We sell home appliances online in India, and courier damage and returns eat our margin. We want an auto-dumping robot vacuum cleaner that also mops, for flats with hard floors and rugs, to work with the dock we already own.

1. Volume: 30,000 a year. Factory cost without dock: ₹8,500 at most.
2. Dock: its recess takes a round rear of 175 mm radius. Measured from that arc's centre and the floor:
   - two suction mouths, 26 mm square, 85.75 mm either side of centre, middle 53.5 mm up
   - two sprung charging pins (19 V, 1 A), 39.3° either side of the rear, 62.7 mm up
   - a water spout from below, 152 mm back
   - a 38 kHz infrared beacon, 54 mm up.
3. Turn on the spot between chair legs 400 mm apart; pass under furniture 105 mm high.
4. Mass: 5 kg at most, dry.
5. Hold 500 ml of dust and 300 ml of water.
6. Suction of at least 4,500 Pa at full power; 3 hours of quiet vacuuming on a charge.
7. Travel at 0.25 m/s or more and cross 20 mm door sills.
8. Clean right up to the skirting board.
9. Keep anything wet at least 12 mm above the floor on rugs.
10. Map the flat and find its way in the dark.
11. Notice a touch below 5 N, so that light furniture stays put.
12. Owners clean or change the bin, filter, main brush and mop without tools.
13. Survive a 0.8 m drop in its carton.
14. Meet IEC 60335-1 and 60335-2-2; battery to IS 16046.

The contract maker has presses, moulding, die casting, machining, printing and board assembly in house, and the region's usual suppliers of motors, rubber, textiles, glass, springs and formed metal.

The designer's answer:

**What the brief turns into**

Dry mass is budgeted at 4.25 kg. With 0.1 kg of dust and 0.3 kg of water, the floor carries 4.65 kg, or 46 N. If a rug drags at 0.15 of that, the wheels must push 7 N. Three quiet hours leave little power: a 14.4 V, 5.2 Ah pack holds 75 Wh, so 25 W.

**Decisions**

1. **Round body, wheels on its centre line.** The dock fixes the rear arc; the front is open. A flat front would give a wider roller. But even cut back to 100 mm ahead of the axle, its corners sweep √(175² + 100²) = 202 mm, a 403 mm circle. The round nose reaches 179 mm and sweeps 358 mm.

2. **A lidar turret.** A camera would save the turret's 14 mm above the lid, but it is blind in the dark. With the lid at 87 mm and the turret at 101 mm, the height limit allows lidar. We buy the unit complete.

3. **Heavy things forward.** Bin, fan, tank and mop drives fill the space behind the wheels. The battery goes in front, and that is not enough. Five 3 mm steel plates over the caster keep the centre of mass an estimated 10 mm ahead of the axle when full. The caster then carries 46 × 10/128 = 3.6 N. The plates are dead mass, but steel is the cheapest way to stop the robot tipping back.

4. **Brushed motors throughout the drives.** Seven motors turn wheels, roller, side brushes and mops. Brushless ones would each need a three-phase driver, which the cost aim rules out.

| Axis | Reduction | Rated output | At the motor |
|---|---|---|---|
| Wheel | 4³ = 64 | 0.3 N m, 80 rpm | 4.7 mN m before losses |
| Roller | 3.5 × 2.14 = 7.5 | 0.07 N m, 1,100 rpm | 9.3 mN m before losses |
| Side brush | 3.6³ = 47 | 0.04 N m, 150 rpm | 0.9 mN m before losses |
| Mop | 36, worm | 0.14 N m, 220 rpm | 7 mN m at 55% efficiency |

5. **The wheel arm is its own gearbox.** The motor lies on the pivot axis, so its mass hardly moves.
   - Two wheels push 2 × 0.3/0.035 = 17 N against the 7 N needed. At 80 rpm a 70 mm wheel travels 0.29 m/s.
   - The last mesh carries 0.3/0.016 = 19 N on 4.3 mm of face. At module 0.8 and a form factor of 0.3, that is 18 MPa in acetal, and 39 MPa at the 0.65 N m peak.
   - The bearing boss reaches into the hollow wheel, so the wheel's mid-plane falls within one bearing's width and the axle barely bends.
   - The 60 mm arm drops 30°, or 30 mm. Its spring pulls 15 N on a 32 mm lever, so 8 N at the tyre. That is less than the tyre's load, and the body stays on its stops.

6. **A nose that rides up sills.** The skirt rises to 23 mm at the nose, and skids slope up to it at 45°. With the centre of mass an estimated 22 mm ahead when dry, the nose weighs 42 × 22/170 = 5 N. Pushing it up the slope takes about 10 N at a friction of 0.3. The wheels' peak is 2 × 0.65/0.035 = 37 N, though at a grip of 0.6 the tyres, which then carry 42 − 5 = 37 N, pass on only about 0.6 × 37 = 22 N.

7. **A floating roller deck.** A fixed roller would leave the floor at every joint. This deck swings 3° down and 7° up on two stubs, pressed by its own weight. A thin-folded rubber bellows joins its throat to the bin. A 30° ramp leads sills under its guard.

8. **Dust leaves through the bin's back.** Two flapped ports face the dock's mouths through short ducts. The robot's suction shuts the flaps; the dock's opens them, and fresh air follows through the roller's throat. The bin need not move, and still lifts out by hand.

9. **One motor spins and lifts each mop.** A separate lifting motor would add two motors and two drivers. Instead, reversing the mop motor drives the spindle's cross pin up a helical ramp, while a wrap spring holds the pin's sleeve. The pad rises 14.5 mm, where the pin rests on a flat and the stopped worm holds the gear. Lifting takes an estimated 46 N mm of the 85 N mm that the wrap spring holds. The ramp must stay greased; dry, it can stall. The lift sensor must then keep the robot off rugs, and the grease's life is to be tested.

10. **A bumper that slides and swings.** It moves 4 mm back, or turns 0.9° about a tongue at the nose onto one switch. A switch trips after 1.2 + 0.8 = 2 mm. At full speed the other 2 mm last 7 ms, so three range sensors must slow the robot first.

11. **Water low, electronics high.** The tank's sump stands between the mop drives, and its tubes run near the floor. The main board lies over the battery under a flame-retardant cover. A main switch, which opens if the controller hangs, serves the safety standard. The 12 A fuse that belongs beside it isn't in the model yet.

**Making 30,000 a year**

- Shells, chassis and cases are injection moulded: ABS for most of what shows, PC-ABS for structure, PA6-GF30 for arms, hubs and mop cases. Walls have draft, mostly 0.6° or more.
- The top shell's vents and charging pocket share one draw direction at 45°, so one slide per side forms both.
- One arm case fits left and right, as does one side-brush gearbox. That saves tools.
- Gears are moulded acetal. The mop wheels are hobbed afterwards, to give helical teeth for the worm.
- Axles, spindles and the caster stem are cold headed; weight plates and contacts are stamped.
- The roller is sawn aluminium tube with rubber blades moulded on.
- Flat seals, flaps and pads are die cut.
- Bought: motors, fan, pump, lidar, pack, bearings, worms, sensors, filter and standard fasteners.

**Leads and tubes**

- Most neighbouring sockets on the main board differ in their number of ways, so their leads cannot be swapped. The right side brush and the right charging contact both have two ways, 21 mm apart round a corner, so those leads carry sleeves with their sockets' numbers, which are also printed on the board. So do two neighbouring pairs with six ways each: floor sensors and lidar, and left front and right front.
- Rear leads pass outboard of the wheel arches. The top shell's leads have loops that let it be lifted 100 mm.
- One tube feeds the pump, and two go on to the mop nozzles.

**Order of assembly and service**

1. Build arms, caster, roller deck, mop drives, tank and bin aside.
2. Fit arms, caster and battery from below; close the bottom cover with six screws.
3. From above, fit switches, springs, floor sensors, bumper strip, weights, brush drives, range sensors, deck and mop drives.
4. Add pump, fan, rear cover, ducts, tank and main board.
5. Plug in the top shell and fix it with eight screws from below; fit the bumper.
6. Add roller, guard, brushes, mop discs, bin and lid.

The lid lifts off magnets. The bin lifts out, and the filter lies under its hinged lid. Two pinch tabs free the roller guard. The mop discs pull off magnets.

**Check against the brief**

- Volume: the processes chosen suit 30,000 a year; press hours and assembly time are to be worked out. Cost: not costed; brushed motors, shared tools and steel ballast serve it, but parts, tools and labour must be priced against ₹8,500.
- Dock: positions met, with ports 85.75 mm out and 53.5 mm up, contacts at 39.3° and 62.7 mm up, refill valve 152 mm back and receiver 54 mm up; docking to be tested.
- Turning circle: met, 358 mm over hard parts; soft bristles reach further. Height: met, 101 mm, which leaves 4 mm, to be checked once the sprung cap is drawn.
- Mass: met by estimate, 4.25 kg.
- Dust: missed. The bin holds about 520 ml, but only about 370 ml of it beside the filter; will that do for the buyer, as the dock empties it? Water: met, about 310 ml. With the lid at 81 mm, the tank would hold only 265 ml, and the bin 310 ml beside its filter. So both are 6 mm taller, and the tank's 77 cm² add 46 ml.
- Suction: the fan is rated at 5,200 Pa; to be tested at the roller.
- Run time: 75/25 = 3.0 h on paper, with no reserve for an ageing pack, so its cells must exceed 2.6 Ah or the load must fall below 25 W; to be tested. At full suction with mopping, 85 W, it is about 50 minutes.
- Speed: met, 0.29 m/s. Sills: not shown. A tyre of 35 mm radius meets a square 20 mm edge at acos(15/35) = 65° from its foot, but a grip of 0.6 holds only to 31°. The tread blocks must hook the edge, as grip alone would need a tyre of about 140 mm radius, which has no room here; to be tested, above all as the wheels climb.
- Skirting: to be tested for sweeping. The bristles reach 177 mm sideways against the body's 175 mm, so they touch the skirting only if the robot keeps within 2 mm of it. Missed for mopping: the pads reach 56 + 55 = 111 mm and leave 64 mm along a wall. The bristles must outreach the gap that the robot can hold to a wall, which is to be measured. To mop there, the controller stops the robot every 50 mm and turns it 60° on the spot and back, tail to the wall, so that a pad reaches √(97² + 56²) + 55 = 167 mm; may the last 8 mm, up to 11 mm between stops, and that gap stay dry?
- Wet parts on rugs: 14.5 mm against 12, so met if the tyres sink no more than 2.5 mm into the pile, which is to be measured.
- Mapping in the dark: to be tested.
- Touch: about 3 N head-on by estimate; to be tested. Missed at the turret, where nothing senses a knock: its cap must float on springs and trip a switch below 5 N, which takes more room round the lidar head. Nor is a touch sensed at the rear, so the robot may back only into the dock or where it has just driven.
- Tool-free care: met. The pad is glued to its disc, so both are changed together.
- Carton drop: to be tested. Packing must bear on the lid, not the turret.
- Standards: to be tested.

Trade-offs we accept: the tank is built in and the battery sits behind the bottom cover. The pads leave a 2 mm strip between them.

The model below doesn't have the sprung cap, longer bristles or 12 A fuse yet. We hold its release for these, for the sill, run time and cost, and for the buyer's answers on the bin and the dry strip.

design.py (build123d, millimetres) builds the pieces and their assembly, and ends with product, the parts list, where each made piece names the folder of its shop programs. Its other words: bodies: what moves as one, the first standing still; joins: how the copies of a body hold; joints: a tree, each at 0 in the pose drawn; stops: copies that meet at the end of a range; couples: gears, screws, belts and cables; followers: pushed along until they touch; rolls: how it runs on the floor; springs: their two ends; cables: drawn only; order: each copy with the way it comes from, and how far; show: about six seconds of the product at work; along: threaded on before the wire is fixed; slings: cloth or cord fast to two bodies; limbs: a latch, tab or flap that bends as part of its piece; yearly: how many are made in a year; spec: the ratings, loads, sizes and flows of such a product; drives: what moves each axis; tools: tool points with their payload. Part 1 of 5:

FILE: design.py
"""Lidar robot that vacuums and mops. +x is its rear, +y its right side; of a pair, copy 1 is the left one."""

import math
from functools import cache

from build123d import *


ADD, CUT, KEEP = Mode.ADD, Mode.SUBTRACT, Mode.INTERSECT
SIDES = (-1, 1)
DRAFT, LEAST_DRAFT = 1, 0.6
WALL, THIN = 3, 1.6  # shells; gear cases and ducts
BOSS_D, PILOT_D, CLEAR_D = 6, 2.3, 3.2  # for 2.9 thread-forming screws
SMALL_BOSS_D, SMALL_PILOT_D, SMALL_CLEAR_D = 4.6, 1.75, 2.4  # for 2.2 thread-forming screws
LEAD_IN = 0.3  # at the mouths of seats
FAR = 200  # beyond the body

# Shell, lid and turret
BODY_R, SKIRT_Z, CREASE_Z, RIM_R, RIM_Z = 175, 18, 77, 172, 85
SHELL_X, RISER_R, SEAM = 20, 153, 0.6
DECK_Z, DECK_TOP, DECK_R, DECK_Y, APRON_Z = 78.5, 82, 164, 162.5, 62
LID_R, LID_Z, TOP_Z = 157, 85.4, 87
SCOOP_ANGLES, SCOOP_R = (65, 77), 162  # a finger's way under the lid's edge
LID_PANEL_R, LID_PANEL_Z = 150.5, 83.5
RING_R, FLANGE_R, FLANGE_Z = 55, 39, 83.5
TURRET_R, POST_R, TURRET_BORE, TURRET_TOP, SLIT_TOP, SLIT_W = 33.5, 32.2, 30.1, 101, 94, 37
TRIM_R, TRIM_W, TRIM_T = 24, 3.3, 1
TURRET_SCREW_R, LIDAR_LUG_Z = 35.5, 74
KEY_X, KEY_L, KEY_W, KEY_PITCH = -118, 41, 19, 22
KEY_BOARD_Z, KEY_SCREW_X, KEY_FLANGE, KEY_PLAY = 74.8, 28, 1.4, 0.3
MAGNETS = [(-85, 85), (-85, -85), (114, 84), (114, -84)]
VENT_Z, VENT_ROWS, VENT_PITCH, VENT_H = 45, (0, 1.2, 2.2, 0.2, 2.2, 1.2, 0), 3.9, 1.3  # each row's stagger, in degrees
VENT_FIRST, VENT_STEP, VENT_L, VENT_COUNT = 81.2, 3.06, 2.55, 7  # degrees from the rear

# Rear wall
COVER_ANGLE, COVER_TOP, SHELF_Z, SHELF_R = 48.6, 53.5, 38.5, 167.5
PORT_Y, PORT_W, PORT_Z, PORT_H = 85.75, 26.5, 40.5, 26
DOCK_WINDOW_W, DOCK_WINDOW_Z, DOCK_WINDOW_H = 63, 44.5, 20
GRILLE_Z, GRILLE_PITCH, GRILLE_H, GRILLE_BAR, GRILLE_ROWS = 29, 2.5, 1.1, 2, (11, 12.5, 13.5, 13.8, 13.5, 12.5, 11)
NOTCH_W, NOTCH_TOP = 38, 22.5
CONTACT_ANGLE, CONTACT_Z, FRAME_W, FRAME_H, CONTACT_W, CONTACT_H, CONTACT_T = 39.3, 62.7, 19.4, 13.4, 12.6, 7, 0.4

# Bumper
BUMPER_X, BUMPER_SHIFT, BUMPER_TRAVEL, FLANGE_IN = 14, 4, 4, 155
FACET_R, FACET_Z = 180.2, 46
BAND_Y, BAND_Z, BAND_TOP, BAND_R = 152, 47, 66, 171.2
EYE_X, EYE_Z, EYE_W, EYE_H, EYE_DEPTH = -11, 47, 14, 30, 5.3
STRIP_T, STRIP_SCREW_R, STRIP_SCREW_ANGLES = 2.6, 173.1, (130, 160, 180, 200, 230)
NOSE_Z, NOSE_X = 23, (-150, -130)  # the skirt rises at the nose to clear a threshold of 20
SHOE_AT, SHOE_X, SHOE_Y, SHOE_Z, SLIDE_PLAY = (5.5, 168.9), (2.8, 11.2), 157.5, 20.5, 0.3
SLIDE_ANGLE = 45  # vents and contact windows are drawn in this direction
CONTACT_LEG, FRAME_FACE, FRAME_BACK = 6, 0.6, 2.4  # depths below the wall

# Chassis
FLOOR_Z, FLOOR_TOP, FLOOR_R, PLATE, WELL_WALL, FRONT_WALL_Z = 12, 15, 165, 2, 2.6, 52
REAR_Z, REAR_TOP, REAR_R, STEP_X, BULKHEAD_X, BULKHEAD_Z = 21, 24, 171.4, 38, -38.5, 42
SHELL_POST_Z, BASE_Z, BASE_R, BASE_X = 64, 9, 162, -42.5
SHELL_SPOTS, COVER_SPOTS, BASE_SPOTS = [(-123.5, 63), (-49, 62), (33, 149), (106.5, 115)], [(125, 106), (157, 48)], [(-124, 44), (-62, 68), (-88, 120)]
SKID_R, SKID_TOP, SKIDS, BEVEL_Y, BEVEL_TOP = 162.5, 21.5, ((9, 24), (63, 78)), 100, 14.5
BATTERY_X, BATTERY_L, BATTERY_W, BATTERY_LEAD, BATTERY_KEY_Y, FINGER_D = -92, 135, 38, (-90, 30), -30, 14
WEIGHT_OUTLINE, WEIGHT_T, WEIGHT_PLATES, WEIGHT_SPOT = [(-116, 39), (-153, 39), (-156.5, 18)], 3, 5, (-128, 31)
BOARD_Z, BOARD_T, BOARD_SPOTS, BOARD_REST, BOARD_COVER_Z = 60, 1.6, [(-106, 60), (-72, 83)], (-78, 14), 67
BOARD_OUTLINE = [(-64, 18), (-58, 18), (-58, 100), (-114, 100), (-114, 48), (-140, 48)]  # its right half
TACT_H, TACT_TRAVEL = 4.3, 0.25
SWITCH_T, SWITCH_FREE, SWITCH_PITCH, SWITCH_POST_D, SWITCH_STROKE = 5.3, 8.6, 8.3, 2.6, 3.3  # it trips at 0.8
BUMPER_GAP, DROP_PRESSED = 1.2, 1.5
BUMPER_STOP_Y = (49, 55.5)  # pads on the strip, before the chassis' ribs
STRIP_R, STRIP_W, GUIDE, GUIDE_D, GUIDE_HEAD, GUIDE_PLAY, TONGUE_X, TONGUE_W = 171.8, 6.1, (-93, 132), 5.2, 11, 1.3, -163, 5
BUMPER_SPRING, BUMPER_SPRING_D, BUMPER_SPRING_L, BUMPER_PLUNGER = (-167, 28.5), 5.5, 20, (-148.2, 62)
SENSOR_L, SENSOR_W, SENSOR_H, SENSOR_LUG = 14, 8, 9, 4
CLIFF_SPOTS, FLOOR_SENSOR = [(-147, 43), (-12, 158.7)], (-55, 14)
OBSTACLE_R, OBSTACLE_ANGLES, OBSTACLE_SCREW, OBSTACLE_PIN, RECEIVER = 160.5, (145, 180, 215), (-0.5, 11), (-2.9, -4.5), (165.3, 18, 60)
WALL_SENSOR_Y, WALL_SENSOR_Z, WALL_SENSOR_W, WALL_SENSOR_SCREW_Y = 166.5, 61, 12, 151.2

# Wheel arms. Heights count outward from the inner face of the gear case
TRACK, WHEEL_D, WHEEL_W, TYRE_T, TREAD, TREAD_BLOCKS = 235, 70, 20, 7.5, 1.7, 24
ARM_L, ARM_Y, ARM_DROP, ARM_R, NOSE_R, ARM_DEPTH = 60, 129, 30, 19.3, 13.5, 17
ARM_MODULE, ARM_PINION, ARM_WHEEL, ARM_LEVELS, ARM_FACE = 0.8, 10, 40, (2.5, 7, 11.5), 4
ARM_SCREWS = [(7, 15.5), (7, -15.5), (50, 16.8), (50, -16.8)]
SLEEVE_R, SLEEVE_L, SADDLES = 16, 28, (1.3, 26)
AXLE_D, AXLE_END_D, AXLE_HEX, AXLE_GROOVE_D, AXLE_BEARINGS = 6, 5, 9, 5, (-13, -3)
LEVER_L, LEVER_LEAN, LEVER_SLOT, ANCHOR_X, ARM_SPRING_D, DROP_PLUNGER_X = 33.6, 15, (-73.5, -50), 14, 7, -49.5
WELL_Z, ARCH_R, WELL_Y, TUNNEL_Y, WHEEL_LEAD = 55, 36.8, 151.5, 80, (-49.5, 86)

# Caster
CASTER_X, CASTER_TRAIL, CASTER_D, CASTER_W, CASTER_WELL_R, FORK_Z, STEM_D, STEM_TOP, STEM_GROOVE_D, CASTER_PIN_HOLE = -136, 8, 22, 14, 20, 24, 4, 49, 3.2, 2.91

# Roller deck. Gearbox heights count to the left from the end of the housing
ROLLER_X, ROLLER_D, ROLLER_Y0, ROLLER_Y1, ROLLER_TUBE_D, ROLLER_TUBE_WALL, ROLLER_CORE_D, ROLLER_TWIST = -4, 40, -78, 86, 16, 1.5, 27, 40
HOUSING_R, HOUSING_Y0, HOUSING_Y1, HOUSING_Z, IDLE_Y, IDLE_D = 22, -84, 101, 5, 94, 13
FLOAT_ARM, FLOAT_ANGLE, SINK_ANGLE, SINK_STOP, FLOAT_Y, STUB_D, FLOAT_STOP, FLOAT_STOP_Z, CAP_PIN = 50, 7, 3, 17, 42, 5, (-4, 60), 51, 12.5
GUARD_FOOT, GUARD_RAMP, GUARD_RAMP_ANGLE, GUARD_ROOM, BARB = 23.5, 13, 30, 1.6, 0.8
ROLLER_MODULE, ROLLER_TEETH, ROLLER_TRAIN, ROLLER_DEPTH, SQUARE = 0.8, (12, 42, 14, 30), 117, 12.5, 5.6
THROAT_W, THROAT_Z, THROAT_H, LATCH_Y = 40, 27, 15, (31, 60)
FOLDS, FOLD_PITCH, FOLD_DEPTH, FOLD_T = 3, 4.5, 3.5, 1.6  # of the bellows; its flanks are 0.87 thick

# Side brushes
BRUSH_AT, BRUSH_ARM_R, BRUSH_ANGLE, BRUSH_Z, BRUSH_T, BRUSH_HEX = (-108, 100), 45, 246, 5, 3, 15
BRUSH_R = 77  # it reaches 2 past the body's side
BRUSH_MODULE, BRUSH_PINION, BRUSH_WHEEL, BRUSH_LEVELS, BRUSH_FACE = 0.6, 10, 36, (17, 20.4, 23.8), 3
BRUSH_CASE_R, BRUSH_CASE_TOP, BRUSH_LUG = 13.6, 28.4, 17.5

# Mop drives
MOP_AT, MOP_TURN, PAD_D, PAD_T, DISC_T = (97, 56), 12, 110, 3, 2.2
MOP_LIFT, MOP_STROKE = 14.5, 16.5  # the floor stops the pad before the stroke ends
MOP_MODULE, MOP_WHEEL, WORM_D, WORM_L, MOP_Z, MOP_CASE_R, MOP_MOTOR_X = 0.6, 36, 7.2, 7, 37.5, 13.6, 14
MOP_FACE, WORM_COLLAR, LIP_SEAL_D = 4, 0.3, 19
MOP_SCREWS, MOP_BEARINGS, MOP_HUB_D, MOP_HUB_BORE = [(20, 3.5), (-11.5, -16.5)], (28.2, 41), 15, 11.4
RAMP_Z, RAMP_START, RAMP_TURN, CAM_LUG, CAM_RANGE = 45.2, 15, 270, (10.2, 45), 304.5
SPINDLE_D, SPINDLE_HEX, SPINDLE_Z, SPINDLE_HEAD, SPINDLE_TOP, SPINDLE_PIN_HOLE, MOP_SPRING_D = 5, 9, 20.5, 5, 64.7, 1.98, 9.7
MOP_PLATE_Z, DRAG_D, DRAG_TOP, TOWER_TOP = 49.8, 18.8, 68, 69.8
NECK_R, NECK_Z, WRAP_WIRE, WRAP_TURNS, WRAP_PITCH, WRAP_TANG = 8.7, 64, 0.6, 5, 0.62, 1.4

HEAD_R, HEAD_TOP, LIDAR_Z, LIDAR_R, LIDAR_MOTOR_X, BELT_Z, BELT_D, HEAD_PULLEY, MOTOR_PULLEY = 29.5, 96, 66, 32, -45, 71, 1.5, 54, 9

# Air and water
BIN_X0, BIN_X1, BIN_Y, BAY_X, BAY_Y, BIN_WALL = 21.8, 83, 101, 42, 26, 2.2
BIN_PORT, BIN_OUTLET, TRAY, TRAY_Z, TRAY_END = (84.5, 15, 17), (47.5, 77.5, 65, 75.6), (45.9, 79.1, -72), 52, 96.8
FILTER_END, FILTER_Z, FILTER_H, PLEATS, SPONGE_T, FOAM_T = 72, 55, 10, 56, 2, 3
RIM_SEAL_W, RIM_SEAL_T, RIM_SEAL_ROOM, FILTER_EDGE_H, FILTER_EDGE_T, FILTER_EDGE_ROOM = 2, 2, 1.3, 8, 1, 0.5  # foam that parts the dirty side from the clean one
LATCH_W, LATCH_L, LATCH_TAB, HINGE_X, HINGE_Y, HINGE_R, HINGE_W, GRIP_AT = 12, 15, 5.8, 18.6, 90, 2.6, 6, (33.7, 63)  # of the bin's lid
BIN_LID_SWING = 246  # it folds right back, onto the brackets of its hinges
DUCT_X, DUCT_FOOT, DUCT_SCREW = 85, 24.3, (91, 105.5)
FAN_AT, FAN_D, FAN_Z, FAN_TOP, HOOD_Z, HOOD_TOP, HOOD_NECK, HOOD_SCREWS = (67, 128), 52, 27, 56, 65, 78.2, (43.5, 81.5, 103.2), [(45, 152), (99, 126)]
TANK_OUTLINE, TANK_SUMP_Y, TANK_STEP, TANK_TOP, TANK_CROWN, TANK_RIM = [(89.5, 42), (111, 42), (111, 68.5), (150, 68.5), (162, 36)], 30.5, 51.6, 76.7, 83.1, 3
TANK_WALL, SPIGOT, REFILL, REFILL_FLANGE = 1.6, (153, 28), (152, 0), (12, 1.5)
FILLER, FILLER_D, FILLER_WELL, TANK_VENT, MEMBRANE_T, LEVEL_Z = (128, 0), 18, 32, (102, 0), 0.2, 70
PUMP_AT, PUMP_D, PUMP_L, PUMP_LUG, PUMP_BARBS, NOZZLE, NOZZLE_ANGLES = (80, -122, 33), 17, 37, (-10, 13), (27.5, 31.5, 35.5), (108, 90), (245, -35)
SPEAKER_ANGLE, SPEAKER_R = -29.5, 170

# Motors: can diameter, can length, boss diameter, boss height, shaft diameter, shaft length, screw offset, thread
MOTOR_385, MOTOR_370 = (27.7, 37.8, 10, 2, 2.3, 12, 8, 2.5), (24.4, 30.8, 6.4, 1.6, 2, 20, 8.5, 0)
MOTOR_395 = (27.7, 47, 10, 2, 2.3, 12, 8, 2.5)
MOTOR_310, MOTOR_300 = (24.4, 18.4, 6, 1.2, 2, 7, 8.5, 2), (24.4, 12.3, 6, 1.2, 2, 7, 8.5, 0)
# Ball bearings: bore, outside, width, over the inner ring
B682, B684, B686, B688, B6702 = (2, 5, 2.3, 2.9), (4, 9, 4, 5.6), (6, 13, 5, 8.2), (8, 16, 5, 10.6), (15, 21, 4, 16.9)

SOCKETS = {
    "left wheel": ("J1", 8, (-58, -80), 0), "right wheel": ("J2", 8, (-58, 80), 0), "roller": ("J3", 4, (-58, -44), 0),
    "floor": ("J4", 6, (-58, -28), 0), "lidar": ("J5", 6, (-58, 28), 0), "key": ("J12", 4, (-58, 44), 0), "thermistor": ("J18", 2, (-90, 21), 90),
    "left rear": ("J7", 10, (-102, -100), -90), "dock": ("J8", 6, (-82.5, -100), -90), "left side": ("J9", 5, (-65.5, -100), -90),
    "right side": ("J10", 5, (-65.5, 100), 90), "fan": ("J11", 7, (-81, 100), 90), "right rear": ("J17", 6, (-97.5, 100), 90), "right contact": ("J19", 2, (-109, 100), 90),
    "left brush": ("J13", 2, (-114, -80), 180), "right brush": ("J14", 2, (-114, 80), 180),
    "left front": ("J15", 6, (-140, -30), 180), "right front": ("J16", 6, (-140, 30), 180),
}
POWER_SOCKET, POWER_PLUG_L, POWER_PITCH, POWER_H = (-90, 51), 10, 5, 5.2  # the battery's XT30, J6; its mouth faces -y
POWER_PINS = [(POWER_SOCKET[0] + s * POWER_PITCH / 2, POWER_SOCKET[1] + 13.1) for s in SIDES]
SOCKET_DEPTH, SOCKET_H, KEY_SOCKET_X = 7.6, 4.8, 20


# ---------------------------------------------------------------- sketches and features


def polar(r, angle, about=(0, 0)):
    return about[0] + r * math.cos(math.radians(angle)), about[1] + r * math.sin(math.radians(angle))


def slope(angle):
    return math.tan(math.radians(angle))


def paired(spots):
    return [(x, s * y) for x, y in spots for s in SIDES]


def outline(points, r=0):
    with BuildSketch() as sketch:
        Polygon(*points, align=None)
        if r:
            fillet(sketch.vertices(), r)
    face = sketch.face()
    return face if face.normal_at().Z > 0 else -face


def rect(x0, x1, y0, y1, r=0):
    return outline([(x0, y0), (x1, y0), (x1, y1), (x0, y1)], r)


def pad(w, h, at=(0, 0), r=0):
    return rect(at[0] - w / 2, at[0] + w / 2, at[1] - h / 2, at[1] + h / 2, r)


def disc(d, at=(0, 0)):
    return Face(Wire.make_circle(d / 2, Plane((*at, 0))))


def hexagon(across_flats):
    return outline([polar(across_flats / math.sqrt(3), 60 * k) for k in range(6)])


def hull(*circles):
    """The outline round circles (x, y, r), which are given anticlockwise."""
    normals = []
    for a, b in zip(circles, circles[1:] + circles[:1]):
        normals.append(math.degrees(math.atan2(b[1] - a[1], b[0] - a[0]) - math.acos((a[2] - b[2]) / math.dist(a[:2], b[:2]))))
    with BuildSketch() as sketch:
        with BuildLine():
            for k, a in enumerate(circles):
                b, start, end = circles[(k + 1) % len(circles)], normals[k - 1], normals[k]
                ThreePointArc(polar(a[2], start, a), polar(a[2], start + (end - start) % 360 / 2, a), polar(a[2], end, a))
                Line(polar(a[2], end, a), polar(b[2], end, b))
        make_face()
    return sketch.face()


def pill(length, width, at=(0, 0), angle=0):
    return hull(*[(*polar(s * (length - width) / 2, angle, at), width / 2) for s in SIDES])


def tapered(face, z0, z1, draft=DRAFT):
    """The face drawn from z0 to z1, getting smaller toward z1."""
    solid = Solid.extrude(face, (0, 0, abs(z1 - z0)))
    if draft:
        solid = solid.draft([f for f in solid.faces() if abs(f.normal_at().Z) < 0.5], Plane.XY, draft)
    return Pos(0, 0, z0) * (solid if z1 > z0 else solid.mirror(Plane.XY))


def both(solid):
    return [solid, solid.mirror(Plane.XZ)]


def rise(faces, z0, z1, mode=ADD, draft=DRAFT, on=Plane.XY, pair=False):
    """Extrudes with draft from z0 to z1 of the plane; pair repeats it on the other side of the robot."""
    solids = [on.location * tapered(face, z0, z1, draft) for face in (faces if isinstance(faces, list) else [faces])]
    add([copy for solid in solids for copy in (both(solid) if pair else [solid])], mode=mode)


def posts(spots, d, z0, z1, mode=ADD, draft=DRAFT, on=Plane.XY):
    rise([disc(d, at) for at in spots], z0, z1, mode, draft, on)


def holes(spots, d, z0, z1, on=Plane.XY):
    posts(spots, d, z0, z1, CUT, 0, on)


def bosses(*rows):
    """Screw bosses, a row for each kind: places, foot, top, depth of the pilot hole, and True if for a 2.2 screw."""
    bodies, pilots = [], []
    for spots, z0, z1, depth, *small in rows:
        d, r = (SMALL_BOSS_D, SMALL_PILOT_D / 2) if small else (BOSS_D, PILOT_D / 2)
        way = math.copysign(1, z1 - z0)
        body = tapered(disc(d + 2 * abs(z1 - z0) * slope(LEAST_DRAFT)), z0, z1, LEAST_DRAFT)
        mouth = r + 3 * slope(LEAST_DRAFT)
        pilot = spun([(0, z1), (mouth + 0.3, z1), (mouth, z1 - way * 0.5), (mouth - depth * slope(LEAST_DRAFT), z1 - way * depth), (0, z1 - way * depth)])
        bodies += [Pos(*at) * body for at in spots]
        pilots += [Pos(*at) * pilot for at in spots]
    add(bodies)
    add(pilots, mode=CUT)


def rod(d, z0, z1, at=(0, 0), draft=0):
    return tapered(disc(d, at), z0, z1, draft)


def fit(d, z0, z1, flare=1):
    """A bearing's seat, or with flare -1 its journal: straight for the first 3 from z0, then with draft."""
    r, straight = d / 2, z0 + math.copysign(2.9, z1 - z0)
    return spun([(0, z0), (r, z0), (r, straight), (r + flare * abs(z1 - straight) * slope(2 * DRAFT), z1), (0, z1)])


def seat(d, z0, z1):
    """The room for a pressed pin or ring, from its floor at z0 to the lead-in at z1."""
    return spun([(0, z0), (d / 2, z0), (d / 2, z1 - math.copysign(LEAD_IN, z1 - z0)), (d / 2 + LEAD_IN, z1), (0, z1)])


def across(face, y0=-FAR, y1=FAR):
    """A section in (x, z), drawn from y0 to y1."""
    return LEFTWARD.location * tapered(face, -y1, -y0, 0)


def tube(outside, bore, z0, z1):
    return spun([(bore / 2, z0), (outside / 2, z0), (outside / 2, z1), (bore / 2, z1)])


def merged(*faces, less=()):
    with BuildSketch() as sketch:
        add(faces)
        if less:
            add(less, mode=CUT)
    return sketch.face()


def inset(face, by):
    return Face(face.outer_wire().offset_2d(-by, Kind.INTERSECTION)) if by else face


def flat(face, thickness):
    """A piece cut from sheet."""
    with BuildPart() as piece:
        extrude(face, thickness, dir=(0, 0, 1))
    return piece.part


def turned(points, blends=()):
    with BuildPart() as piece:
        add(spun(points, blends))
    return piece.part


def teeth(module, count, shift=0.0):
    """Involute teeth of 20 degrees with 0.2 module of backlash in the pair; one tooth lies on +x."""
    pitch, pressure = module * count / 2, math.radians(20)
    base, root = pitch * math.cos(pressure), pitch - module * (1.25 - shift)
    tip = pitch + module * (shift + (0.85 if shift > 0 else 1))
    involute = lambda a: math.tan(a) - a
    half = lambda r: math.degrees((math.pi / 2 + 2 * shift * math.tan(pressure) - 0.1) / count + involute(pressure) - involute(math.acos(min(base / r, 1))))
    foot = max(base, root)
    flank, edges = (foot, 0.6 * foot + 0.4 * tip, tip), []
    for k in range(count):
        a, step = 360 * k / count, 360 / count
        up, down = [polar(r, a - half(r)) for r in flank], [polar(r, a + half(r)) for r in flank[::-1]]
        gap = [polar(root, a + half(foot)), polar(root, a + step - half(foot))]
        edges += [Edge.make_three_point_arc(*up), Edge.make_line(up[2], down[0]), Edge.make_three_point_arc(*down), Edge.make_line(*gap)]
        if foot > root:
            edges += [Edge.make_line(down[2], gap[0]), Edge.make_line(gap[1], polar(foot, a + step - half(foot)))]
    return Face(Wire(edges))


def meshed(spots, pairs, first=0):
    """The angle of each gear of a train so that its teeth lie in the gaps of the one before; pairs are (driver, driven) teeth."""
    angles = [first]
    for a, b, (driver, driven) in zip(spots, spots[1:], pairs):
        toward = math.degrees(math.atan2(b[1] - a[1], b[0] - a[0]))
        angles.append(toward + 180 - 180 / driven - (angles[-1] - toward) * driver / driven)
    return angles


def spun(points, blends=()):
    """The section (r, z) revolved about z; blends are (index of a corner, radius)."""
    with BuildSketch() as section:
        Polygon(*points, align=None)
        for k, r in blends:
            fillet(section.vertices().sort_by_distance((*points[k], 0))[0], r)
    return Solid.revolve(Plane.XZ.location * section.face(), 360, Axis.Z)


def mirrored(piece, plane=Plane.XZ):
    with BuildPart() as other:
        mirror(piece, plane)
    return other.part


REARWARD, LEFTWARD = Plane.YZ, Plane.XZ  # sketches in (y, z) drawn toward +x, and in (x, z) drawn toward -y


def wall_r(z):
    return BODY_R - (z - SKIRT_Z) * slope(LEAST_DRAFT)


def wall_cone(less=0):
    return spun([(0, 0), (wall_r(0) - less, 0), (wall_r(RIM_Z) - less, RIM_Z), (0, RIM_Z)])


def facing(angle, z, r=0):
    """The plane that looks outward at that angle from the rear."""
    return Plane((*polar(r, angle), z), x_dir=(*polar(1, angle + 90), 0), z_dir=(*polar(1, angle), 0))


# ---------------------------------------------------------------- the skin

TURRET_SCREWS = [polar(TURRET_SCREW_R, 45 + 90 * k) for k in range(4)]
KEY_SCREWS = [(KEY_X + s * KEY_SCREW_X, 0) for s in SIDES]
SHELL_SCREWS, COVER_SCREWS, BASE_SCREWS, BOARD_SCREWS = (paired(spots) for spots in (SHELL_SPOTS, COVER_SPOTS, BASE_SPOTS, BOARD_SPOTS))
WALL_SENSOR_SCREWS, RECEIVER_SCREWS = paired([(EYE_X, WALL_SENSOR_SCREW_Y)]), paired([RECEIVER[:2]])


def half_body(x_end, way):
    """All that lies on one side of the gap between bumper and shell, with the rounded corners of that end."""
    lean, corner = (RIM_Z - SKIRT_Z) * slope(LEAST_DRAFT), RIM_Z - DECK_TOP
    side = outline([(x_end + way * lean, SKIRT_Z), (way * FAR, SKIRT_Z), (way * FAR, RIM_Z), (x_end, RIM_Z)], corner)
    return LEFTWARD.location * tapered(side, -FAR, FAR, 0)


def cover_wedge(gap=0):
    apex = (-gap / math.sin(math.radians(COVER_ANGLE)), 0)
    return outline([apex, polar(3 * FAR, -COVER_ANGLE, apex), polar(3 * FAR, COVER_ANGLE, apex)])


def rear_openings():
    """Plan, sill and lintel of the two ports and of the dock window."""
    ports = [(rect(120, FAR, s * PORT_Y - PORT_W / 2, s * PORT_Y + PORT_W / 2), PORT_Z, PORT_Z + PORT_H) for s in SIDES]
    return ports + [(rect(SHELF_R, FAR, -DOCK_WINDOW_W / 2, DOCK_WINDOW_W / 2), DOCK_WINDOW_Z, DOCK_WINDOW_Z + DOCK_WINDOW_H)]


def shell_notches():
    cover = tapered(cover_wedge(SEAM), SKIRT_Z - 1, COVER_TOP + SEAM / 2, LEAST_DRAFT)
    return [cover] + [tapered(plan, COVER_TOP - 1, top, LEAST_DRAFT) for plan, _, top in rear_openings()]


def port_cheeks(z0, z1):
    """The side walls of the port recesses."""
    cheeks = []
    for y in (PORT_Y - PORT_W / 2 - THIN / 2, PORT_Y + PORT_W / 2 + THIN / 2):
        edge = lambda r, dy: (math.sqrt(r**2 - (y + dy) ** 2), y + dy)
        half, out = THIN / 2 + 0.1, wall_r(COVER_TOP) - 1.2
        cheeks += both(tapered(outline([edge(SHELF_R + 0.2, -half), edge(out, -half), edge(out, half), edge(SHELF_R + 0.2, half)]), z0, z1, LEAST_DRAFT))
    return cheeks


def across_slide(angle):
    """Where a place on the wall lies, seen along the mould's slide."""
    return polar(BODY_R, angle - SLIDE_ANGLE)[1]


def vent_slots():
    slots = []
    for row, stagger in enumerate(VENT_ROWS):
        z = VENT_Z + (row - len(VENT_ROWS) // 2) * VENT_PITCH
        for k in range(VENT_COUNT):
            start = VENT_FIRST - stagger - k * VENT_STEP
            slots.append(rect(across_slide(start - VENT_L), across_slide(start), z - VENT_H / 2, z + VENT_H / 2))
    return slots


def contact_window(reach=BODY_R + 1):
    """A pocket for the frame, and in its floor the way for the contact's legs."""
    along, at = facing(SLIDE_ANGLE, 0).location, (across_slide(CONTACT_ANGLE) + 0.15, CONTACT_Z)
    pocket = along * tapered(pad(FRAME_W, FRAME_H, at, 0.8), reach, BODY_R - 6, 0) & facing(CONTACT_ANGLE, CONTACT_Z).location * rod(40, BODY_R - FRAME_BACK, FAR)
    return pocket + along * tapered(pad(CONTACT_W + 2, CONTACT_H + 1, at, 0.5), BODY_R, BODY_R - 6, 0)


def bin_plan(grow=0):
    """The bin's outline, with the bay that clears the turret."""
    with BuildSketch() as plan:
        add(rect(BIN_X0 - grow, BIN_X1 + grow, -BIN_Y - grow, BIN_Y + grow, 3 + grow))
        add(outline([(0, -BAY_Y - BAY_X), (BAY_X, -BAY_Y), (BAY_X, BAY_Y), (0, BAY_Y + BAY_X)]).moved(Pos(-grow, 0)), mode=CUT)
    return plan.face()


def bin_ears():
    """The room for the latch and the hinges of the bin's lid."""
    hinges = [rect(HINGE_X - HINGE_R - 0.6, BIN_X0 + 2, s * HINGE_Y - HINGE_W - 1, s * HINGE_Y + HINGE_W + 1, 1) for s in SIDES]
    return [rect(BIN_X1 - 2, BIN_X1 + LATCH_TAB + 0.5, -LATCH_W / 2 - 2.5, LATCH_W / 2 + 2.5, 1), *hinges]


def scoop(grow=0):
    spread = math.degrees(grow / SCOOP_R)
    return merged(disc(2 * (SCOOP_R + grow)), less=[disc(2 * RISER_R - 2)]) & sector(SCOOP_ANGLES[0] - spread, SCOOP_ANGLES[1] + spread, FAR)


def deck_ribs():
    """Under the deck, across the roller's bay."""
    ribs = [rect(x - 1, x + 1, y0, BIN_Y) for x, y0 in ((-38, 30), (13, 44))] + [rect(-37.8, 12.8, BIN_Y - 3, BIN_Y - 1)]
    return [tapered(rib, DECK_Z, FLOAT_STOP_Z + 3, LEAST_DRAFT) for rib in ribs] + [tapered(rect(12, 14, -BIN_Y, -44), DECK_Z, FLOAT_STOP_Z + 3, LEAST_DRAFT)]


@cache
def make_top_shell():
    crease, under = wall_r(CREASE_Z), RIM_Z - WALL
    apron = spun([(DECK_R - 2.9, DECK_Z), (DECK_R - 2.7, APRON_Z), (DECK_R - 0.5, APRON_Z), (DECK_R - 0.3, DECK_Z)]) & tapered(rect(-FAR, -82, -FAR, FAR), DECK_Z, APRON_Z)
    within = spun([(0, 0), (BODY_R, 0), (crease - 0.6, CREASE_Z), (RIM_R - 1, RIM_Z), (0, RIM_Z)])
    with BuildPart() as shell:
        add(spun([(RISER_R, DECK_Z), (RISER_R + WALL, DECK_Z), (RISER_R + WALL + 0.1, under), (RIM_R - 2.2, under), (crease - WALL, CREASE_Z - 0.5), (wall_r(SKIRT_Z) - WALL, SKIRT_Z),
                  (BODY_R, SKIRT_Z), (crease, CREASE_Z), (RIM_R, RIM_Z), (RISER_R + 0.1, RIM_Z)], [(3, 1), (7, 8), (8, 1.5)]))
        add(half_body(SHELL_X, 1), mode=KEEP)
        add([cheek & within for cheek in port_cheeks(under + 0.5, COVER_TOP)])
        add(shell_notches(), mode=CUT)
        add(both(contact_window()), mode=CUT)
        # The deck under the lid
        bumper_stop, sides = pad(6, 8, (1.6 - DECK_R, 0)), [rect(-FAR, FAR, s * DECK_Y, s * FAR) for s in SIDES]
        rise(merged(disc(2 * RISER_R + 2), merged(disc(2 * DECK_R), less=[rect(SHELL_X - 1, FAR, -FAR, FAR), *sides]), bumper_stop), DECK_Z, DECK_TOP, draft=0)
        rise(scoop(WALL).face(), under + 0.5, DECK_Z + 0.2)
        rise(scoop().face(), RIM_Z, DECK_TOP, CUT)
        deck, rim = DECK_Z + 1, RIM_Z - 1.5
        bosses((SHELL_SCREWS[:-2], deck, SHELL_POST_Z, 10), (SHELL_SCREWS[-2:], rim, SHELL_POST_Z, 12), (RECEIVER_SCREWS, rim, RECEIVER[2], 16, True))
        add([rod(SMALL_BOSS_D, DECK_Z, z, at, DRAFT) for at in KEY_SCREWS for z in (KEY_BOARD_Z + BOARD_T, LID_Z - 0.3)]
            + [rod(9.2, DECK_Z, LIDAR_LUG_Z, at, DRAFT) for at in TURRET_SCREWS] + [rod(9.2, DECK_Z, DECK_TOP - 5.4, at, DRAFT) for at in MAGNETS]
            + [tapered(pad(2, 12, FLOAT_STOP, 0.8), DECK_Z, FLOAT_STOP_Z, LEAST_DRAFT), apron, *deck_ribs()])
        openings = [disc(2 * TURRET_BORE + 0.2), merged(bin_plan(0.5), *bin_ears()), pill(KEY_L + 0.8, KEY_W + 0.8, (KEY_X, 0)), tank_crown(0.3)]
        add([rod(SMALL_PILOT_D, KEY_BOARD_Z, LID_Z - 1.4, at) for at in KEY_SCREWS] + [rod(BOSS_D + 0.4, DECK_TOP, LIDAR_LUG_Z, at, LEAST_DRAFT) for at in TURRET_SCREWS]
            + [rod(6.2, DECK_TOP, DECK_TOP - 4, at, LEAST_DRAFT) for at in MAGNETS] + [tapered(opening, DECK_Z, DECK_TOP, 0) for opening in openings], mode=CUT)
        rise(vent_slots(), BODY_R + 1, 135, CUT, 0, facing(SLIDE_ANGLE, 0), pair=True)
    return shell.part


@cache
def make_lid():
    ledge = RING_R + 3.2
    with BuildPart() as lid:
        add(spun([(RING_R + 0.1, LID_Z), (ledge, LID_Z), (ledge + 3, LID_PANEL_Z), (LID_PANEL_R - 3, LID_PANEL_Z), (LID_PANEL_R, LID_Z), (LID_R, LID_Z), (LID_R - 0.05, TOP_Z), (RING_R + 0.1, TOP_Z)], [(6, 1)]))
        rise(pill(KEY_L + 1, KEY_W + 1, (KEY_X, 0)), TOP_Z, LID_PANEL_Z, CUT, LEAST_DRAFT)
        holes(KEY_SCREWS, SMALL_BOSS_D + 1, LID_PANEL_Z, LID_Z)
        posts(MAGNETS, 8.8, LID_PANEL_Z, DECK_TOP)
        holes(MAGNETS, 6.1, DECK_TOP, DECK_TOP + 3)
    return lid.part


@cache
def make_turret_ring():
    bore, foot = FLANGE_R + 0.3, FLANGE_Z - 0.2
    with BuildPart() as ring:
        add(spun([(bore, FLANGE_Z), (bore, FLANGE_Z - 1.5), (RING_R - 2.2, RIM_Z + 0.2), (RING_R - 2, foot), (RING_R + 3, foot), (RING_R + 3, LID_Z), (RING_R, LID_Z), (RING_R - 0.05, TOP_Z)]))
    return ring.part


@cache
def make_turret():
    """The cap overhangs its four posts. Its slits face x and y; it is fitted turned by 45 degrees."""
    shoulder, under = SLIT_TOP + 3.2, TURRET_TOP - WALL
    with BuildPart() as turret:
        add(spun([(TURRET_BORE + 0.2, DECK_TOP), (FLANGE_R - 0.05, DECK_TOP), (FLANGE_R, FLANGE_Z), (POST_R, FLANGE_Z), (POST_R, SLIT_TOP), (TURRET_R, SLIT_TOP), (TURRET_R - 0.2, shoulder + 1),
                  (TRIM_R + 1.5, TURRET_TOP), (0, TURRET_TOP), (0, under), (TRIM_R + 1, under), (TURRET_BORE, shoulder - 0.4)], [(6, 3), (7, 6)]))
        add(spun([(TRIM_R - TRIM_W - 0.05, TURRET_TOP - TRIM_T), (TRIM_R + 0.05, TURRET_TOP - TRIM_T), (TRIM_R + 0.05, TURRET_TOP + 1), (TRIM_R - TRIM_W - 0.05, TURRET_TOP + 1)]), mode=CUT)
        for k in range(4):
            rise(rect(-SLIT_W / 2, SLIT_W / 2, FLANGE_Z, SLIT_TOP), FLANGE_R, 20, CUT, 0, facing(90 * k, 0))
        bosses(([polar(TURRET_SCREW_R, 90 * k) for k in range(4)], DECK_TOP, LIDAR_LUG_Z + 0.1, 8.2))
    return turret.part


def make_turret_trim():
    with BuildPart() as trim:
        posts([(0, 0)], 2 * TRIM_R, 0, TRIM_T, draft=0)
        holes([(0, 0)], 2 * (TRIM_R - TRIM_W), 0, TRIM_T)
    return trim.part


def make_key():
    foot = DECK_Z - KEY_FLANGE
    with BuildPart() as key:
        rise(pill(KEY_L + 0.2, KEY_W + 0.2), DECK_Z - KEY_PLAY, TOP_Z)
        fillet(key.edges().group_by(Axis.Z)[-1], 0.6)
        rise(pill(KEY_L + 4, KEY_W + 4), foot, DECK_Z - KEY_PLAY, draft=0)  # flange under the deck
        rise(pill(KEY_L - 3, KEY_W - 3), foot, TOP_Z - THIN, CUT)
        posts([(s * KEY_PITCH / 2, 0) for s in SIDES], 2.2, TOP_Z - THIN, KEY_BOARD_Z + BOARD_T + TACT_H)
    return key.part


@cache
def bumper_body(less):
    """The leaning facet, cut off by the upright band that stands forward of the body."""
    top = [(RIM_R - less * 0.8, RIM_Z - 0.85 * less), (0, RIM_Z - 0.85 * less)]
    facet = spun([(0, SKIRT_Z), (FACET_R - less, SKIRT_Z), (FACET_R - less, FACET_Z), (wall_r(CREASE_Z) - less, CREASE_Z)] + top, [(4, 1.5 - less / 4)])
    return facet & Pos(-BUMPER_SHIFT, 0) * wall_cone(less)


def band_cone(less=0):
    return wall_cone(wall_r(BAND_Z) - BAND_R + less)


def band_slot():
    return REARWARD.location * tapered(rect(-BAND_Y - 1, BAND_Y + 1, BAND_Z - 0.7, BAND_TOP + 0.7, 3), -FAR, -70, LEAST_DRAFT)


STRIP_SCREWS = [polar(STRIP_SCREW_R, angle) for angle in STRIP_SCREW_ANGLES]
STRIP_EARS, STRIP_TOP, SHOE_TOP = [STRIP_SCREWS[0], STRIP_SCREWS[-1]], NOSE_Z + STRIP_T, SHOE_Z + STRIP_T
BUMPER_YAW = BUMPER_TRAVEL / (2 * GUIDE[1])  # in radians: one guide is home, the other still out
BUMPER_SWAY = -TONGUE_X * BUMPER_YAW  # sideways, level with the turret


def under_nose():
    return across(outline([(-2 * FAR, 0), (NOSE_X[1], 0), (NOSE_X[1], SKIRT_Z), (NOSE_X[0], NOSE_Z), (-2 * FAR, NOSE_Z)]))


@cache
def make_bumper():
    outer = bumper_body(0)
    frame = (tapered(rect(-FAR, -60, -BAND_Y - 2, BAND_Y + 2), RIM_Z - 2, BAND_Z - 2.9, LEAST_DRAFT) & bumper_body(1)) - band_cone()
    ends = [rib & bumper_body(1) for rib in both(tapered(rect(BUMPER_X - 2.9, BUMPER_X + 1, BODY_R - 7.5, FAR), RIM_Z - 1, SKIRT_Z, LEAST_DRAFT))]
    with BuildPart() as bumper:
        add(outer)
        add(bumper_body(WALL), mode=CUT)
        add([frame, *ends])
        holes([(0, 0)], 2 * FLANGE_IN, DECK_TOP, RIM_Z)  # its top flange runs between deck and lid, 0.4 from each
        add(half_body(BUMPER_X, -1), mode=KEEP)
        add(band_slot(), mode=CUT)
        rise(pill(EYE_H, EYE_W, (EYE_X, EYE_Z), 90), FAR, BODY_R - 6, CUT, 0, LEFTWARD, pair=True)
        for angle in STRIP_SCREW_ANGLES:  # screw ribs for the lower strip
            rib = tapered(hull((STRIP_SCREW_R, 0, 2.4), (STRIP_SCREW_R + 6.4, 0, 2.6)), BAND_Z - 2.8, STRIP_TOP, LEAST_DRAFT)
            add(Rot(0, 0, angle) * rib & bumper_body(1))
        add([rib & bumper_body(1) for rib in both(tapered(hull((*SHOE_AT, 2.6), (SHOE_AT[0], BODY_R, 2)), RIM_Z - 1, SHOE_TOP, LEAST_DRAFT))])  # for the shoes
        posts(STRIP_EARS, SMALL_BOSS_D + 0.6, SKIRT_Z, STRIP_TOP, CUT, LEAST_DRAFT)
        holes(STRIP_SCREWS, SMALL_PILOT_D, STRIP_TOP, STRIP_TOP + 8)
        holes(paired([SHOE_AT]), SMALL_PILOT_D, SHOE_TOP, SHOE_TOP + 8)
        add(under_nose(), mode=CUT)
    return bumper.part


def curved_pane(r, z0, z1, plan):
    """A strip that lies against a wall of radius r at its foot."""
    lean = (z1 - z0) * slope(LEAST_DRAFT)
    with BuildPart() as pane:
        add(spun([(r - THIN - lean, z0), (r, z0), (r - lean, z1), (r - THIN, z1)]))
        rise(plan, z0, z1, KEEP, LEAST_DRAFT)
    return pane.part


def make_front_window():
    z0, reach = BAND_Z - 2.5, math.degrees(math.asin((BAND_Y + 1.5) / BAND_R))
    return curved_pane(BAND_R + (BAND_Z - z0) * slope(LEAST_DRAFT), z0, BAND_TOP + 2.5, outline([(0, 0), polar(3 * FAR, 180 - reach), polar(3 * FAR, 180 + reach)]))


def make_dock_window():
    z0 = DOCK_WINDOW_Z - 2.5
    return curved_pane(wall_r(z0) - WALL, z0, DOCK_WINDOW_Z + DOCK_WINDOW_H + 2.5, rect(0, FAR, -DOCK_WINDOW_W / 2 - 3, DOCK_WINDOW_W / 2 + 3))


def eye_plane(side):
    return Plane((EYE_X, side * BODY_R, EYE_Z), x_dir=(-side, 0, 0), z_dir=(0, side, 0))


def side_window(side):
    inside = eye_plane(side).location.inverse() * Pos(-BUMPER_SHIFT, 0) * wall_cone(WALL)
    with BuildPart() as window:
        rise(pill(EYE_H + 4, EYE_W + 4, angle=90), -EYE_DEPTH, -1, draft=0)  # flange
        add(inside, mode=KEEP)
        rise(pill(EYE_H - 0.2, EYE_W - 0.2, angle=90), -EYE_DEPTH, -1.3, draft=0)
        rise(pill(EYE_H - 3.4, EYE_W - 3.4, angle=90), -EYE_DEPTH, -1.3 - THIN, CUT)
    return window.part


def make_left_side_window():
    return side_window(-1)


def make_right_side_window():
    return side_window(1)


def make_contact_frame():
    """Lies along z as it looks outward; it is glued into its pocket."""
    with BuildPart() as frame:
        rise(pad(FRAME_W - 1.2, FRAME_H - 1.2, r=0.6), -FRAME_BACK, -FRAME_FACE)
        rise(pad(CONTACT_W + 0.1, CONTACT_H + 0.2), -FRAME_FACE - CONTACT_T, 0, CUT, 0)
        rise([pad(1, CONTACT_H + 0.2, (s * (CONTACT_W / 2 - 0.45), 0)) for s in SIDES], -FRAME_BACK, 0, CUT, 0)
    return frame.part


def make_charging_contact():
    """A channel: the face that the dock's spring pin meets, and two legs for the lead."""
    with BuildPart() as contact:
        with BuildSketch(Plane.XZ):
            with Locations((0, -CONTACT_LEG)):
                RectangleRounded(CONTACT_W, 2 * CONTACT_LEG, 2 * CONTACT_T)
                RectangleRounded(CONTACT_W - 2 * CONTACT_T, 2 * (CONTACT_LEG - CONTACT_T), CONTACT_T, mode=CUT)
                Rectangle(2 * CONTACT_W, 2 * CONTACT_LEG, align=(Align.CENTER, Align.MAX), mode=CUT)
        extrude(amount=CONTACT_H / 2, both=True)
    return contact.part


def grille_slots():
    rows = [(GRILLE_Z + (k - len(GRILLE_ROWS) // 2) * GRILLE_PITCH, reach) for k, reach in enumerate(GRILLE_ROWS)]
    return [rect(*sorted((-PORT_Y + s * GRILLE_BAR / 2, -PORT_Y + s * reach)), z - GRILLE_H / 2, z + GRILLE_H / 2) for z, reach in rows for s in SIDES]


@cache
def make_rear_cover():
    top, widest, shelf = COVER_TOP - SEAM / 2, wall_r(SHELF_Z), PORT_Z
    inner = wall_r(shelf) - WALL
    with BuildPart() as cover:
        add(spun([(inner + 0.1, SKIRT_Z), (widest - 0.7, SKIRT_Z), (widest - 0.12, 27.5), (widest, SHELF_Z), (wall_r(top), top), (inner + 0.14, top), (inner, shelf), (SHELF_R, shelf), (SHELF_R, SHELF_Z), (inner - 0.15, SHELF_Z)]))
        add(tapered(cover_wedge(), SHELF_Z, top, LEAST_DRAFT) + tapered(cover_wedge(), SHELF_Z, SKIRT_Z, LEAST_DRAFT), mode=KEEP)
        add(port_cheeks(shelf, top))
        rise([hull((*at, 4), (*polar(SHELF_R, math.degrees(math.atan2(at[1], at[0]))), 4.5)) for at in COVER_SCREWS], SHELF_Z, shelf, draft=0)  # lugs
        holes(COVER_SCREWS, CLEAR_D, SHELF_Z, shelf)
        for plan, sill, _ in rear_openings():
            rise(plan, top + 1, sill, CUT, LEAST_DRAFT)
        rise(grille_slots(), FAR, 135, CUT, 0, REARWARD)
        rise(outline([(-NOTCH_W / 2 - 3, SKIRT_Z - 1), (NOTCH_W / 2 + 3, SKIRT_Z - 1), (NOTCH_W / 2 - 4, NOTCH_TOP), (4 - NOTCH_W / 2, NOTCH_TOP)]), FAR, 160, CUT, 0, REARWARD)
    return cover.part



AXLE_Z, ROLLER_Z = WHEEL_D / 2, ROLLER_D / 2
LEVER_Y, WELL_TOP = ARM_Y + ARM_DEPTH + PLATE / 2, WELL_Z + WELL_WALL
ANCHOR_Z = AXLE_Z + LEVER_L * math.cos(math.radians(LEVER_LEAN))
BATTERY_TOP = FLOOR_Z + BATTERY_W
PIVOT_X, CAP_Z = ROLLER_X - FLOAT_ARM, ROLLER_Z + STUB_D / 2 + 0.1
WEIGHT_Z, WEIGHT_SCREWS = FORK_Z + 6.1 + WELL_WALL, paired([WEIGHT_SPOT])
CAP_SCREWS = paired([(PIVOT_X - 7, FLOAT_Y + 4)])
FLOOR_SENSORS = paired([*CLIFF_SPOTS, FLOOR_SENSOR])
FLOOR_SENSOR_SCREWS = [(x + SENSOR_L / 2 + SENSOR_LUG, y) for x, y in FLOOR_SENSORS]
PUMP_SCREWS = [(PUMP_AT[0] + PUMP_LUG[0], PUMP_AT[1] + s * PUMP_LUG[1]) for s in SIDES]
BRUSH_STEP = BRUSH_MODULE * (BRUSH_PINION + BRUSH_WHEEL) / 2
BRUSH_LUGS = [(BRUSH_STEP / 2, BRUSH_LUG), (-BRUSH_LUG, -BRUSH_STEP / 2)]


def arm_frame(side):
    return Plane((-ARM_L, side * ARM_Y, AXLE_Z), x_dir=(1, 0, 0), z_dir=(0, side, 0)).location


def brush_frame(side):
    return Location((BRUSH_AT[0], side * BRUSH_AT[1], 0), 90 if side < 0 else 0)


def mop_frame(side):
    return Location((MOP_AT[0], side * MOP_AT[1], 0), side * MOP_TURN)


def switch_frame(tip, side, z):
    """A microswitch that lies flat, its plunger's tip at that place and pointing forward."""
    return Location((tip[0] + SWITCH_FREE, side * tip[1], z), 90)


def point(frame, *at):
    return tuple((frame * Pos(*at)).position)


SWITCHES = [switch_frame(BUMPER_PLUNGER, s, NOSE_Z + (STRIP_T - SWITCH_T) / 2) for s in SIDES] + [switch_frame((DROP_PLUNGER_X, LEVER_Y), s, WELL_TOP) for s in SIDES]
SWITCH_POSTS = [(s * SWITCH_PITCH / 2, 0) for s in SIDES]
RANGE_SENSORS = [Location((*polar(OBSTACLE_R, angle), FRONT_WALL_Z), angle + 180) for angle in OBSTACLE_ANGLES]
OBSTACLE_SCREWS, OBSTACLE_PINS = ([point(sensor, *at)[:2] for sensor in RANGE_SENSORS] for at in (OBSTACLE_SCREW, OBSTACLE_PIN))
BRUSH_SCREWS = [point(brush_frame(s), *at)[:2] for s in SIDES for at in BRUSH_LUGS]
MOP_CASE_SCREWS = [point(mop_frame(s), x, s * y)[:2] for s in SIDES for x, y in MOP_SCREWS]

def wells(grow):
    """The rooms that open downward: wheel wells, battery well and caster well, larger by grow."""
    front, inner = -ARM_L - SLEEVE_R - 1.5, (TRACK - WHEEL_W) / 2 - 2
    corner = [(-ARM_L - NOSE_R - 0.4, LEVER_Y + 1.4), (front, LEVER_Y - 6)]
    plan = outline([(front, TUNNEL_Y), (17 - ARM_L, TUNNEL_Y), (17 - ARM_L, inner), (-10, inner), (-10, ARM_Y - 0.5), (ARM_R + 2.2, ARM_Y - 0.5), (ARM_R + 2.2, WELL_Y), (-ARM_L - 2.5, WELL_Y)] + corner)
    r = ARCH_R + 0.85 * grow
    arch = LEFTWARD.location * tapered(merged(disc(2 * r, (0, AXLE_Z)), outline([(-r - 0.4, 0), (r + 0.4, 0), (r, AXLE_Z), (-r, AXLE_Z)])), -FAR, 0, 0)
    arch &= tapered(rect(-50, 50, inner - grow, ARM_Y + 1 + grow), FLOOR_Z, RIM_Z, LEAST_DRAFT)
    swept = rod(2 * (BAND_R - THIN), FLOOR_Z, RIM_Z, (BUMPER_TRAVEL, 0), LEAST_DRAFT)  # clear of the bumper's window
    thin = THIN * (1 - grow / WELL_WALL)
    sill, reach = BAND_Z - 3.4 - thin, BAND_R - THIN - 0.5 - thin
    swayed = Pos(BUMPER_TRAVEL / 2, -BUMPER_SWAY) * spun([(0, 0), (FAR, 0), (FAR, sill), (reach, sill), (reach - 0.4, RIM_Z), (0, RIM_Z)])  # and of that window on a side hit
    wheel = (tapered(inset(plan, -grow), FLOOR_Z, WELL_Z + grow, LEAST_DRAFT) & swept & swayed) + arch
    side = grow and WALL + 0.2
    battery = tapered(pad(BATTERY_W + 1.2 + 2 * side, BATTERY_L + 1.2 + 2 * side, (BATTERY_X, 0), 1.2 + side), FLOOR_Z, BATTERY_TOP + 0.2 + grow, LEAST_DRAFT)
    notch = rod(FINGER_D + 2 * grow, FLOOR_Z, FLOOR_Z + 16 + grow, (BATTERY_X - BATTERY_W / 2 - 1, BATTERY_KEY_Y), DRAFT)  # for a finger, and for the pack's key
    return [*both(wheel), battery + notch, rod(2 * (CASTER_WELL_R + grow), FLOOR_Z, FORK_Z + 6.1 + grow, (CASTER_X, 0), DRAFT)]


def under_floor():
    """What is taken from the floor's underside: the bevel at the nose, and the room for the ramp of the roller's guard."""
    bevel = spun([(SKID_R, FLOOR_Z), (2 * FAR, FLOOR_Z), (2 * FAR, BEVEL_TOP), (SKID_R + BEVEL_TOP - FLOOR_Z, BEVEL_TOP)]) & tapered(rect(-2 * FAR, 0, -BEVEL_Y, BEVEL_Y), FLOOR_Z, FLOOR_TOP, 3)
    return [bevel, tapered(rect(BASE_X, ROLLER_X - 27, -HOUSING_Y1 - 1, HOUSING_Y1 + 1), FLOOR_Z, FLOOR_Z + GUARD_ROOM, 3)]


def shoe_ledge(z0, z1, grow=0):
    """A rib on the wheel well. The bumper's shoe runs under it, and bears on it when the robot is carried."""
    return tapered(rect(SHOE_X[1] - 3.7 - grow, SHOE_X[1] - 0.7 + grow, WELL_Y + 1, SHOE_Y + 5.8 + grow), z0, z1, LEAST_DRAFT)


def floor_level(x):
    return REAR_Z if x > STEP_X else FLOOR_Z


def saddle(depth):
    """A rib in the wheel well, in whose arch the arm's sleeve turns."""
    r = SLEEVE_R - (depth - 1) * slope(LEAST_DRAFT) + 0.15
    rib = tapered(pad(37, 2, (-ARM_L, ARM_Y - depth)), WELL_Z + 0.1, AXLE_Z - 8, LEAST_DRAFT)
    way = merged(disc(2 * r, (-ARM_L, AXLE_Z)), outline([(-ARM_L - r - 0.4, 0), (-ARM_L + r + 0.4, 0), (-ARM_L + r, AXLE_Z), (-ARM_L - r, AXLE_Z)]))
    return rib - LEFTWARD.location * tapered(way, -FAR, 0, 0)


def rim_wall(r, z0, z1, plan):
    lean = (z1 - z0) * slope(LEAST_DRAFT)
    return spun([(r - WALL, z0), (r, z0), (r - lean, z1), (r - WALL + lean, z1)]) & tapered(plan, z0, z1)


def stiffeners():
    """The walls round the rim, the bulkhead before the roller, the bin's side wall, and the ribs between them."""
    well = BATTERY_X + BATTERY_W / 2 + 1.5, BATTERY_X - BATTERY_W / 2 - 1.5
    front = [rim_wall(FLOOR_R - 0.1, FLOOR_TOP, FRONT_WALL_Z, rect(-FAR, 0, y0, y1)) for y0, y1 in ((-21, 21), (36, 56), (68, 123))]
    rear = [rim_wall(REAR_R - 0.1, REAR_TOP, SHELF_Z - 0.6, sector(*angles, FAR)) for angles in ((-56, SPEAKER_ANGLE - 5.5), (SPEAKER_ANGLE + 5.5, 56))]
    rear.append(rim_wall(REAR_R - 0.1, REAR_TOP, VENT_Z - 14, sector(-74, -55, FAR)))  # under the left vent
    bulkhead = [rect(BULKHEAD_X - 1.4, BULKHEAD_X + 1.4, y0, y1) for y0, y1 in ((4 - FLOAT_Y, FLOAT_Y - 4), (FLOAT_Y + 4, TUNNEL_Y), (-TUNNEL_Y, -FLOAT_Y - 4))]
    bulkhead += [pad(5, 2.2, (BULKHEAD_X - 1.4, s * (TUNNEL_Y - 1.2))) for s in SIDES]
    ribs = [rect(well[0], BULKHEAD_X, y - 1.1, y + 1.1) for y in (-34, 0, 34)] + [rect(-155, well[1], y - 1.1, y + 1.1) for y in (-52.3, 52.3)]
    return [*front, *(wall.mirror(Plane.XZ) for wall in front[1:]), *rear, *[tapered(wall, FLOOR_TOP, BULKHEAD_Z, LEAST_DRAFT) for wall in bulkhead],
            *[tapered(rib, FLOOR_TOP, BULKHEAD_Z - 6, LEAST_DRAFT) for rib in ribs], tapered(rect(STEP_X + 12, BIN_X1, -BIN_Y - 3.6, -BIN_Y - 0.6), REAR_TOP, APRON_Z, LEAST_DRAFT)]
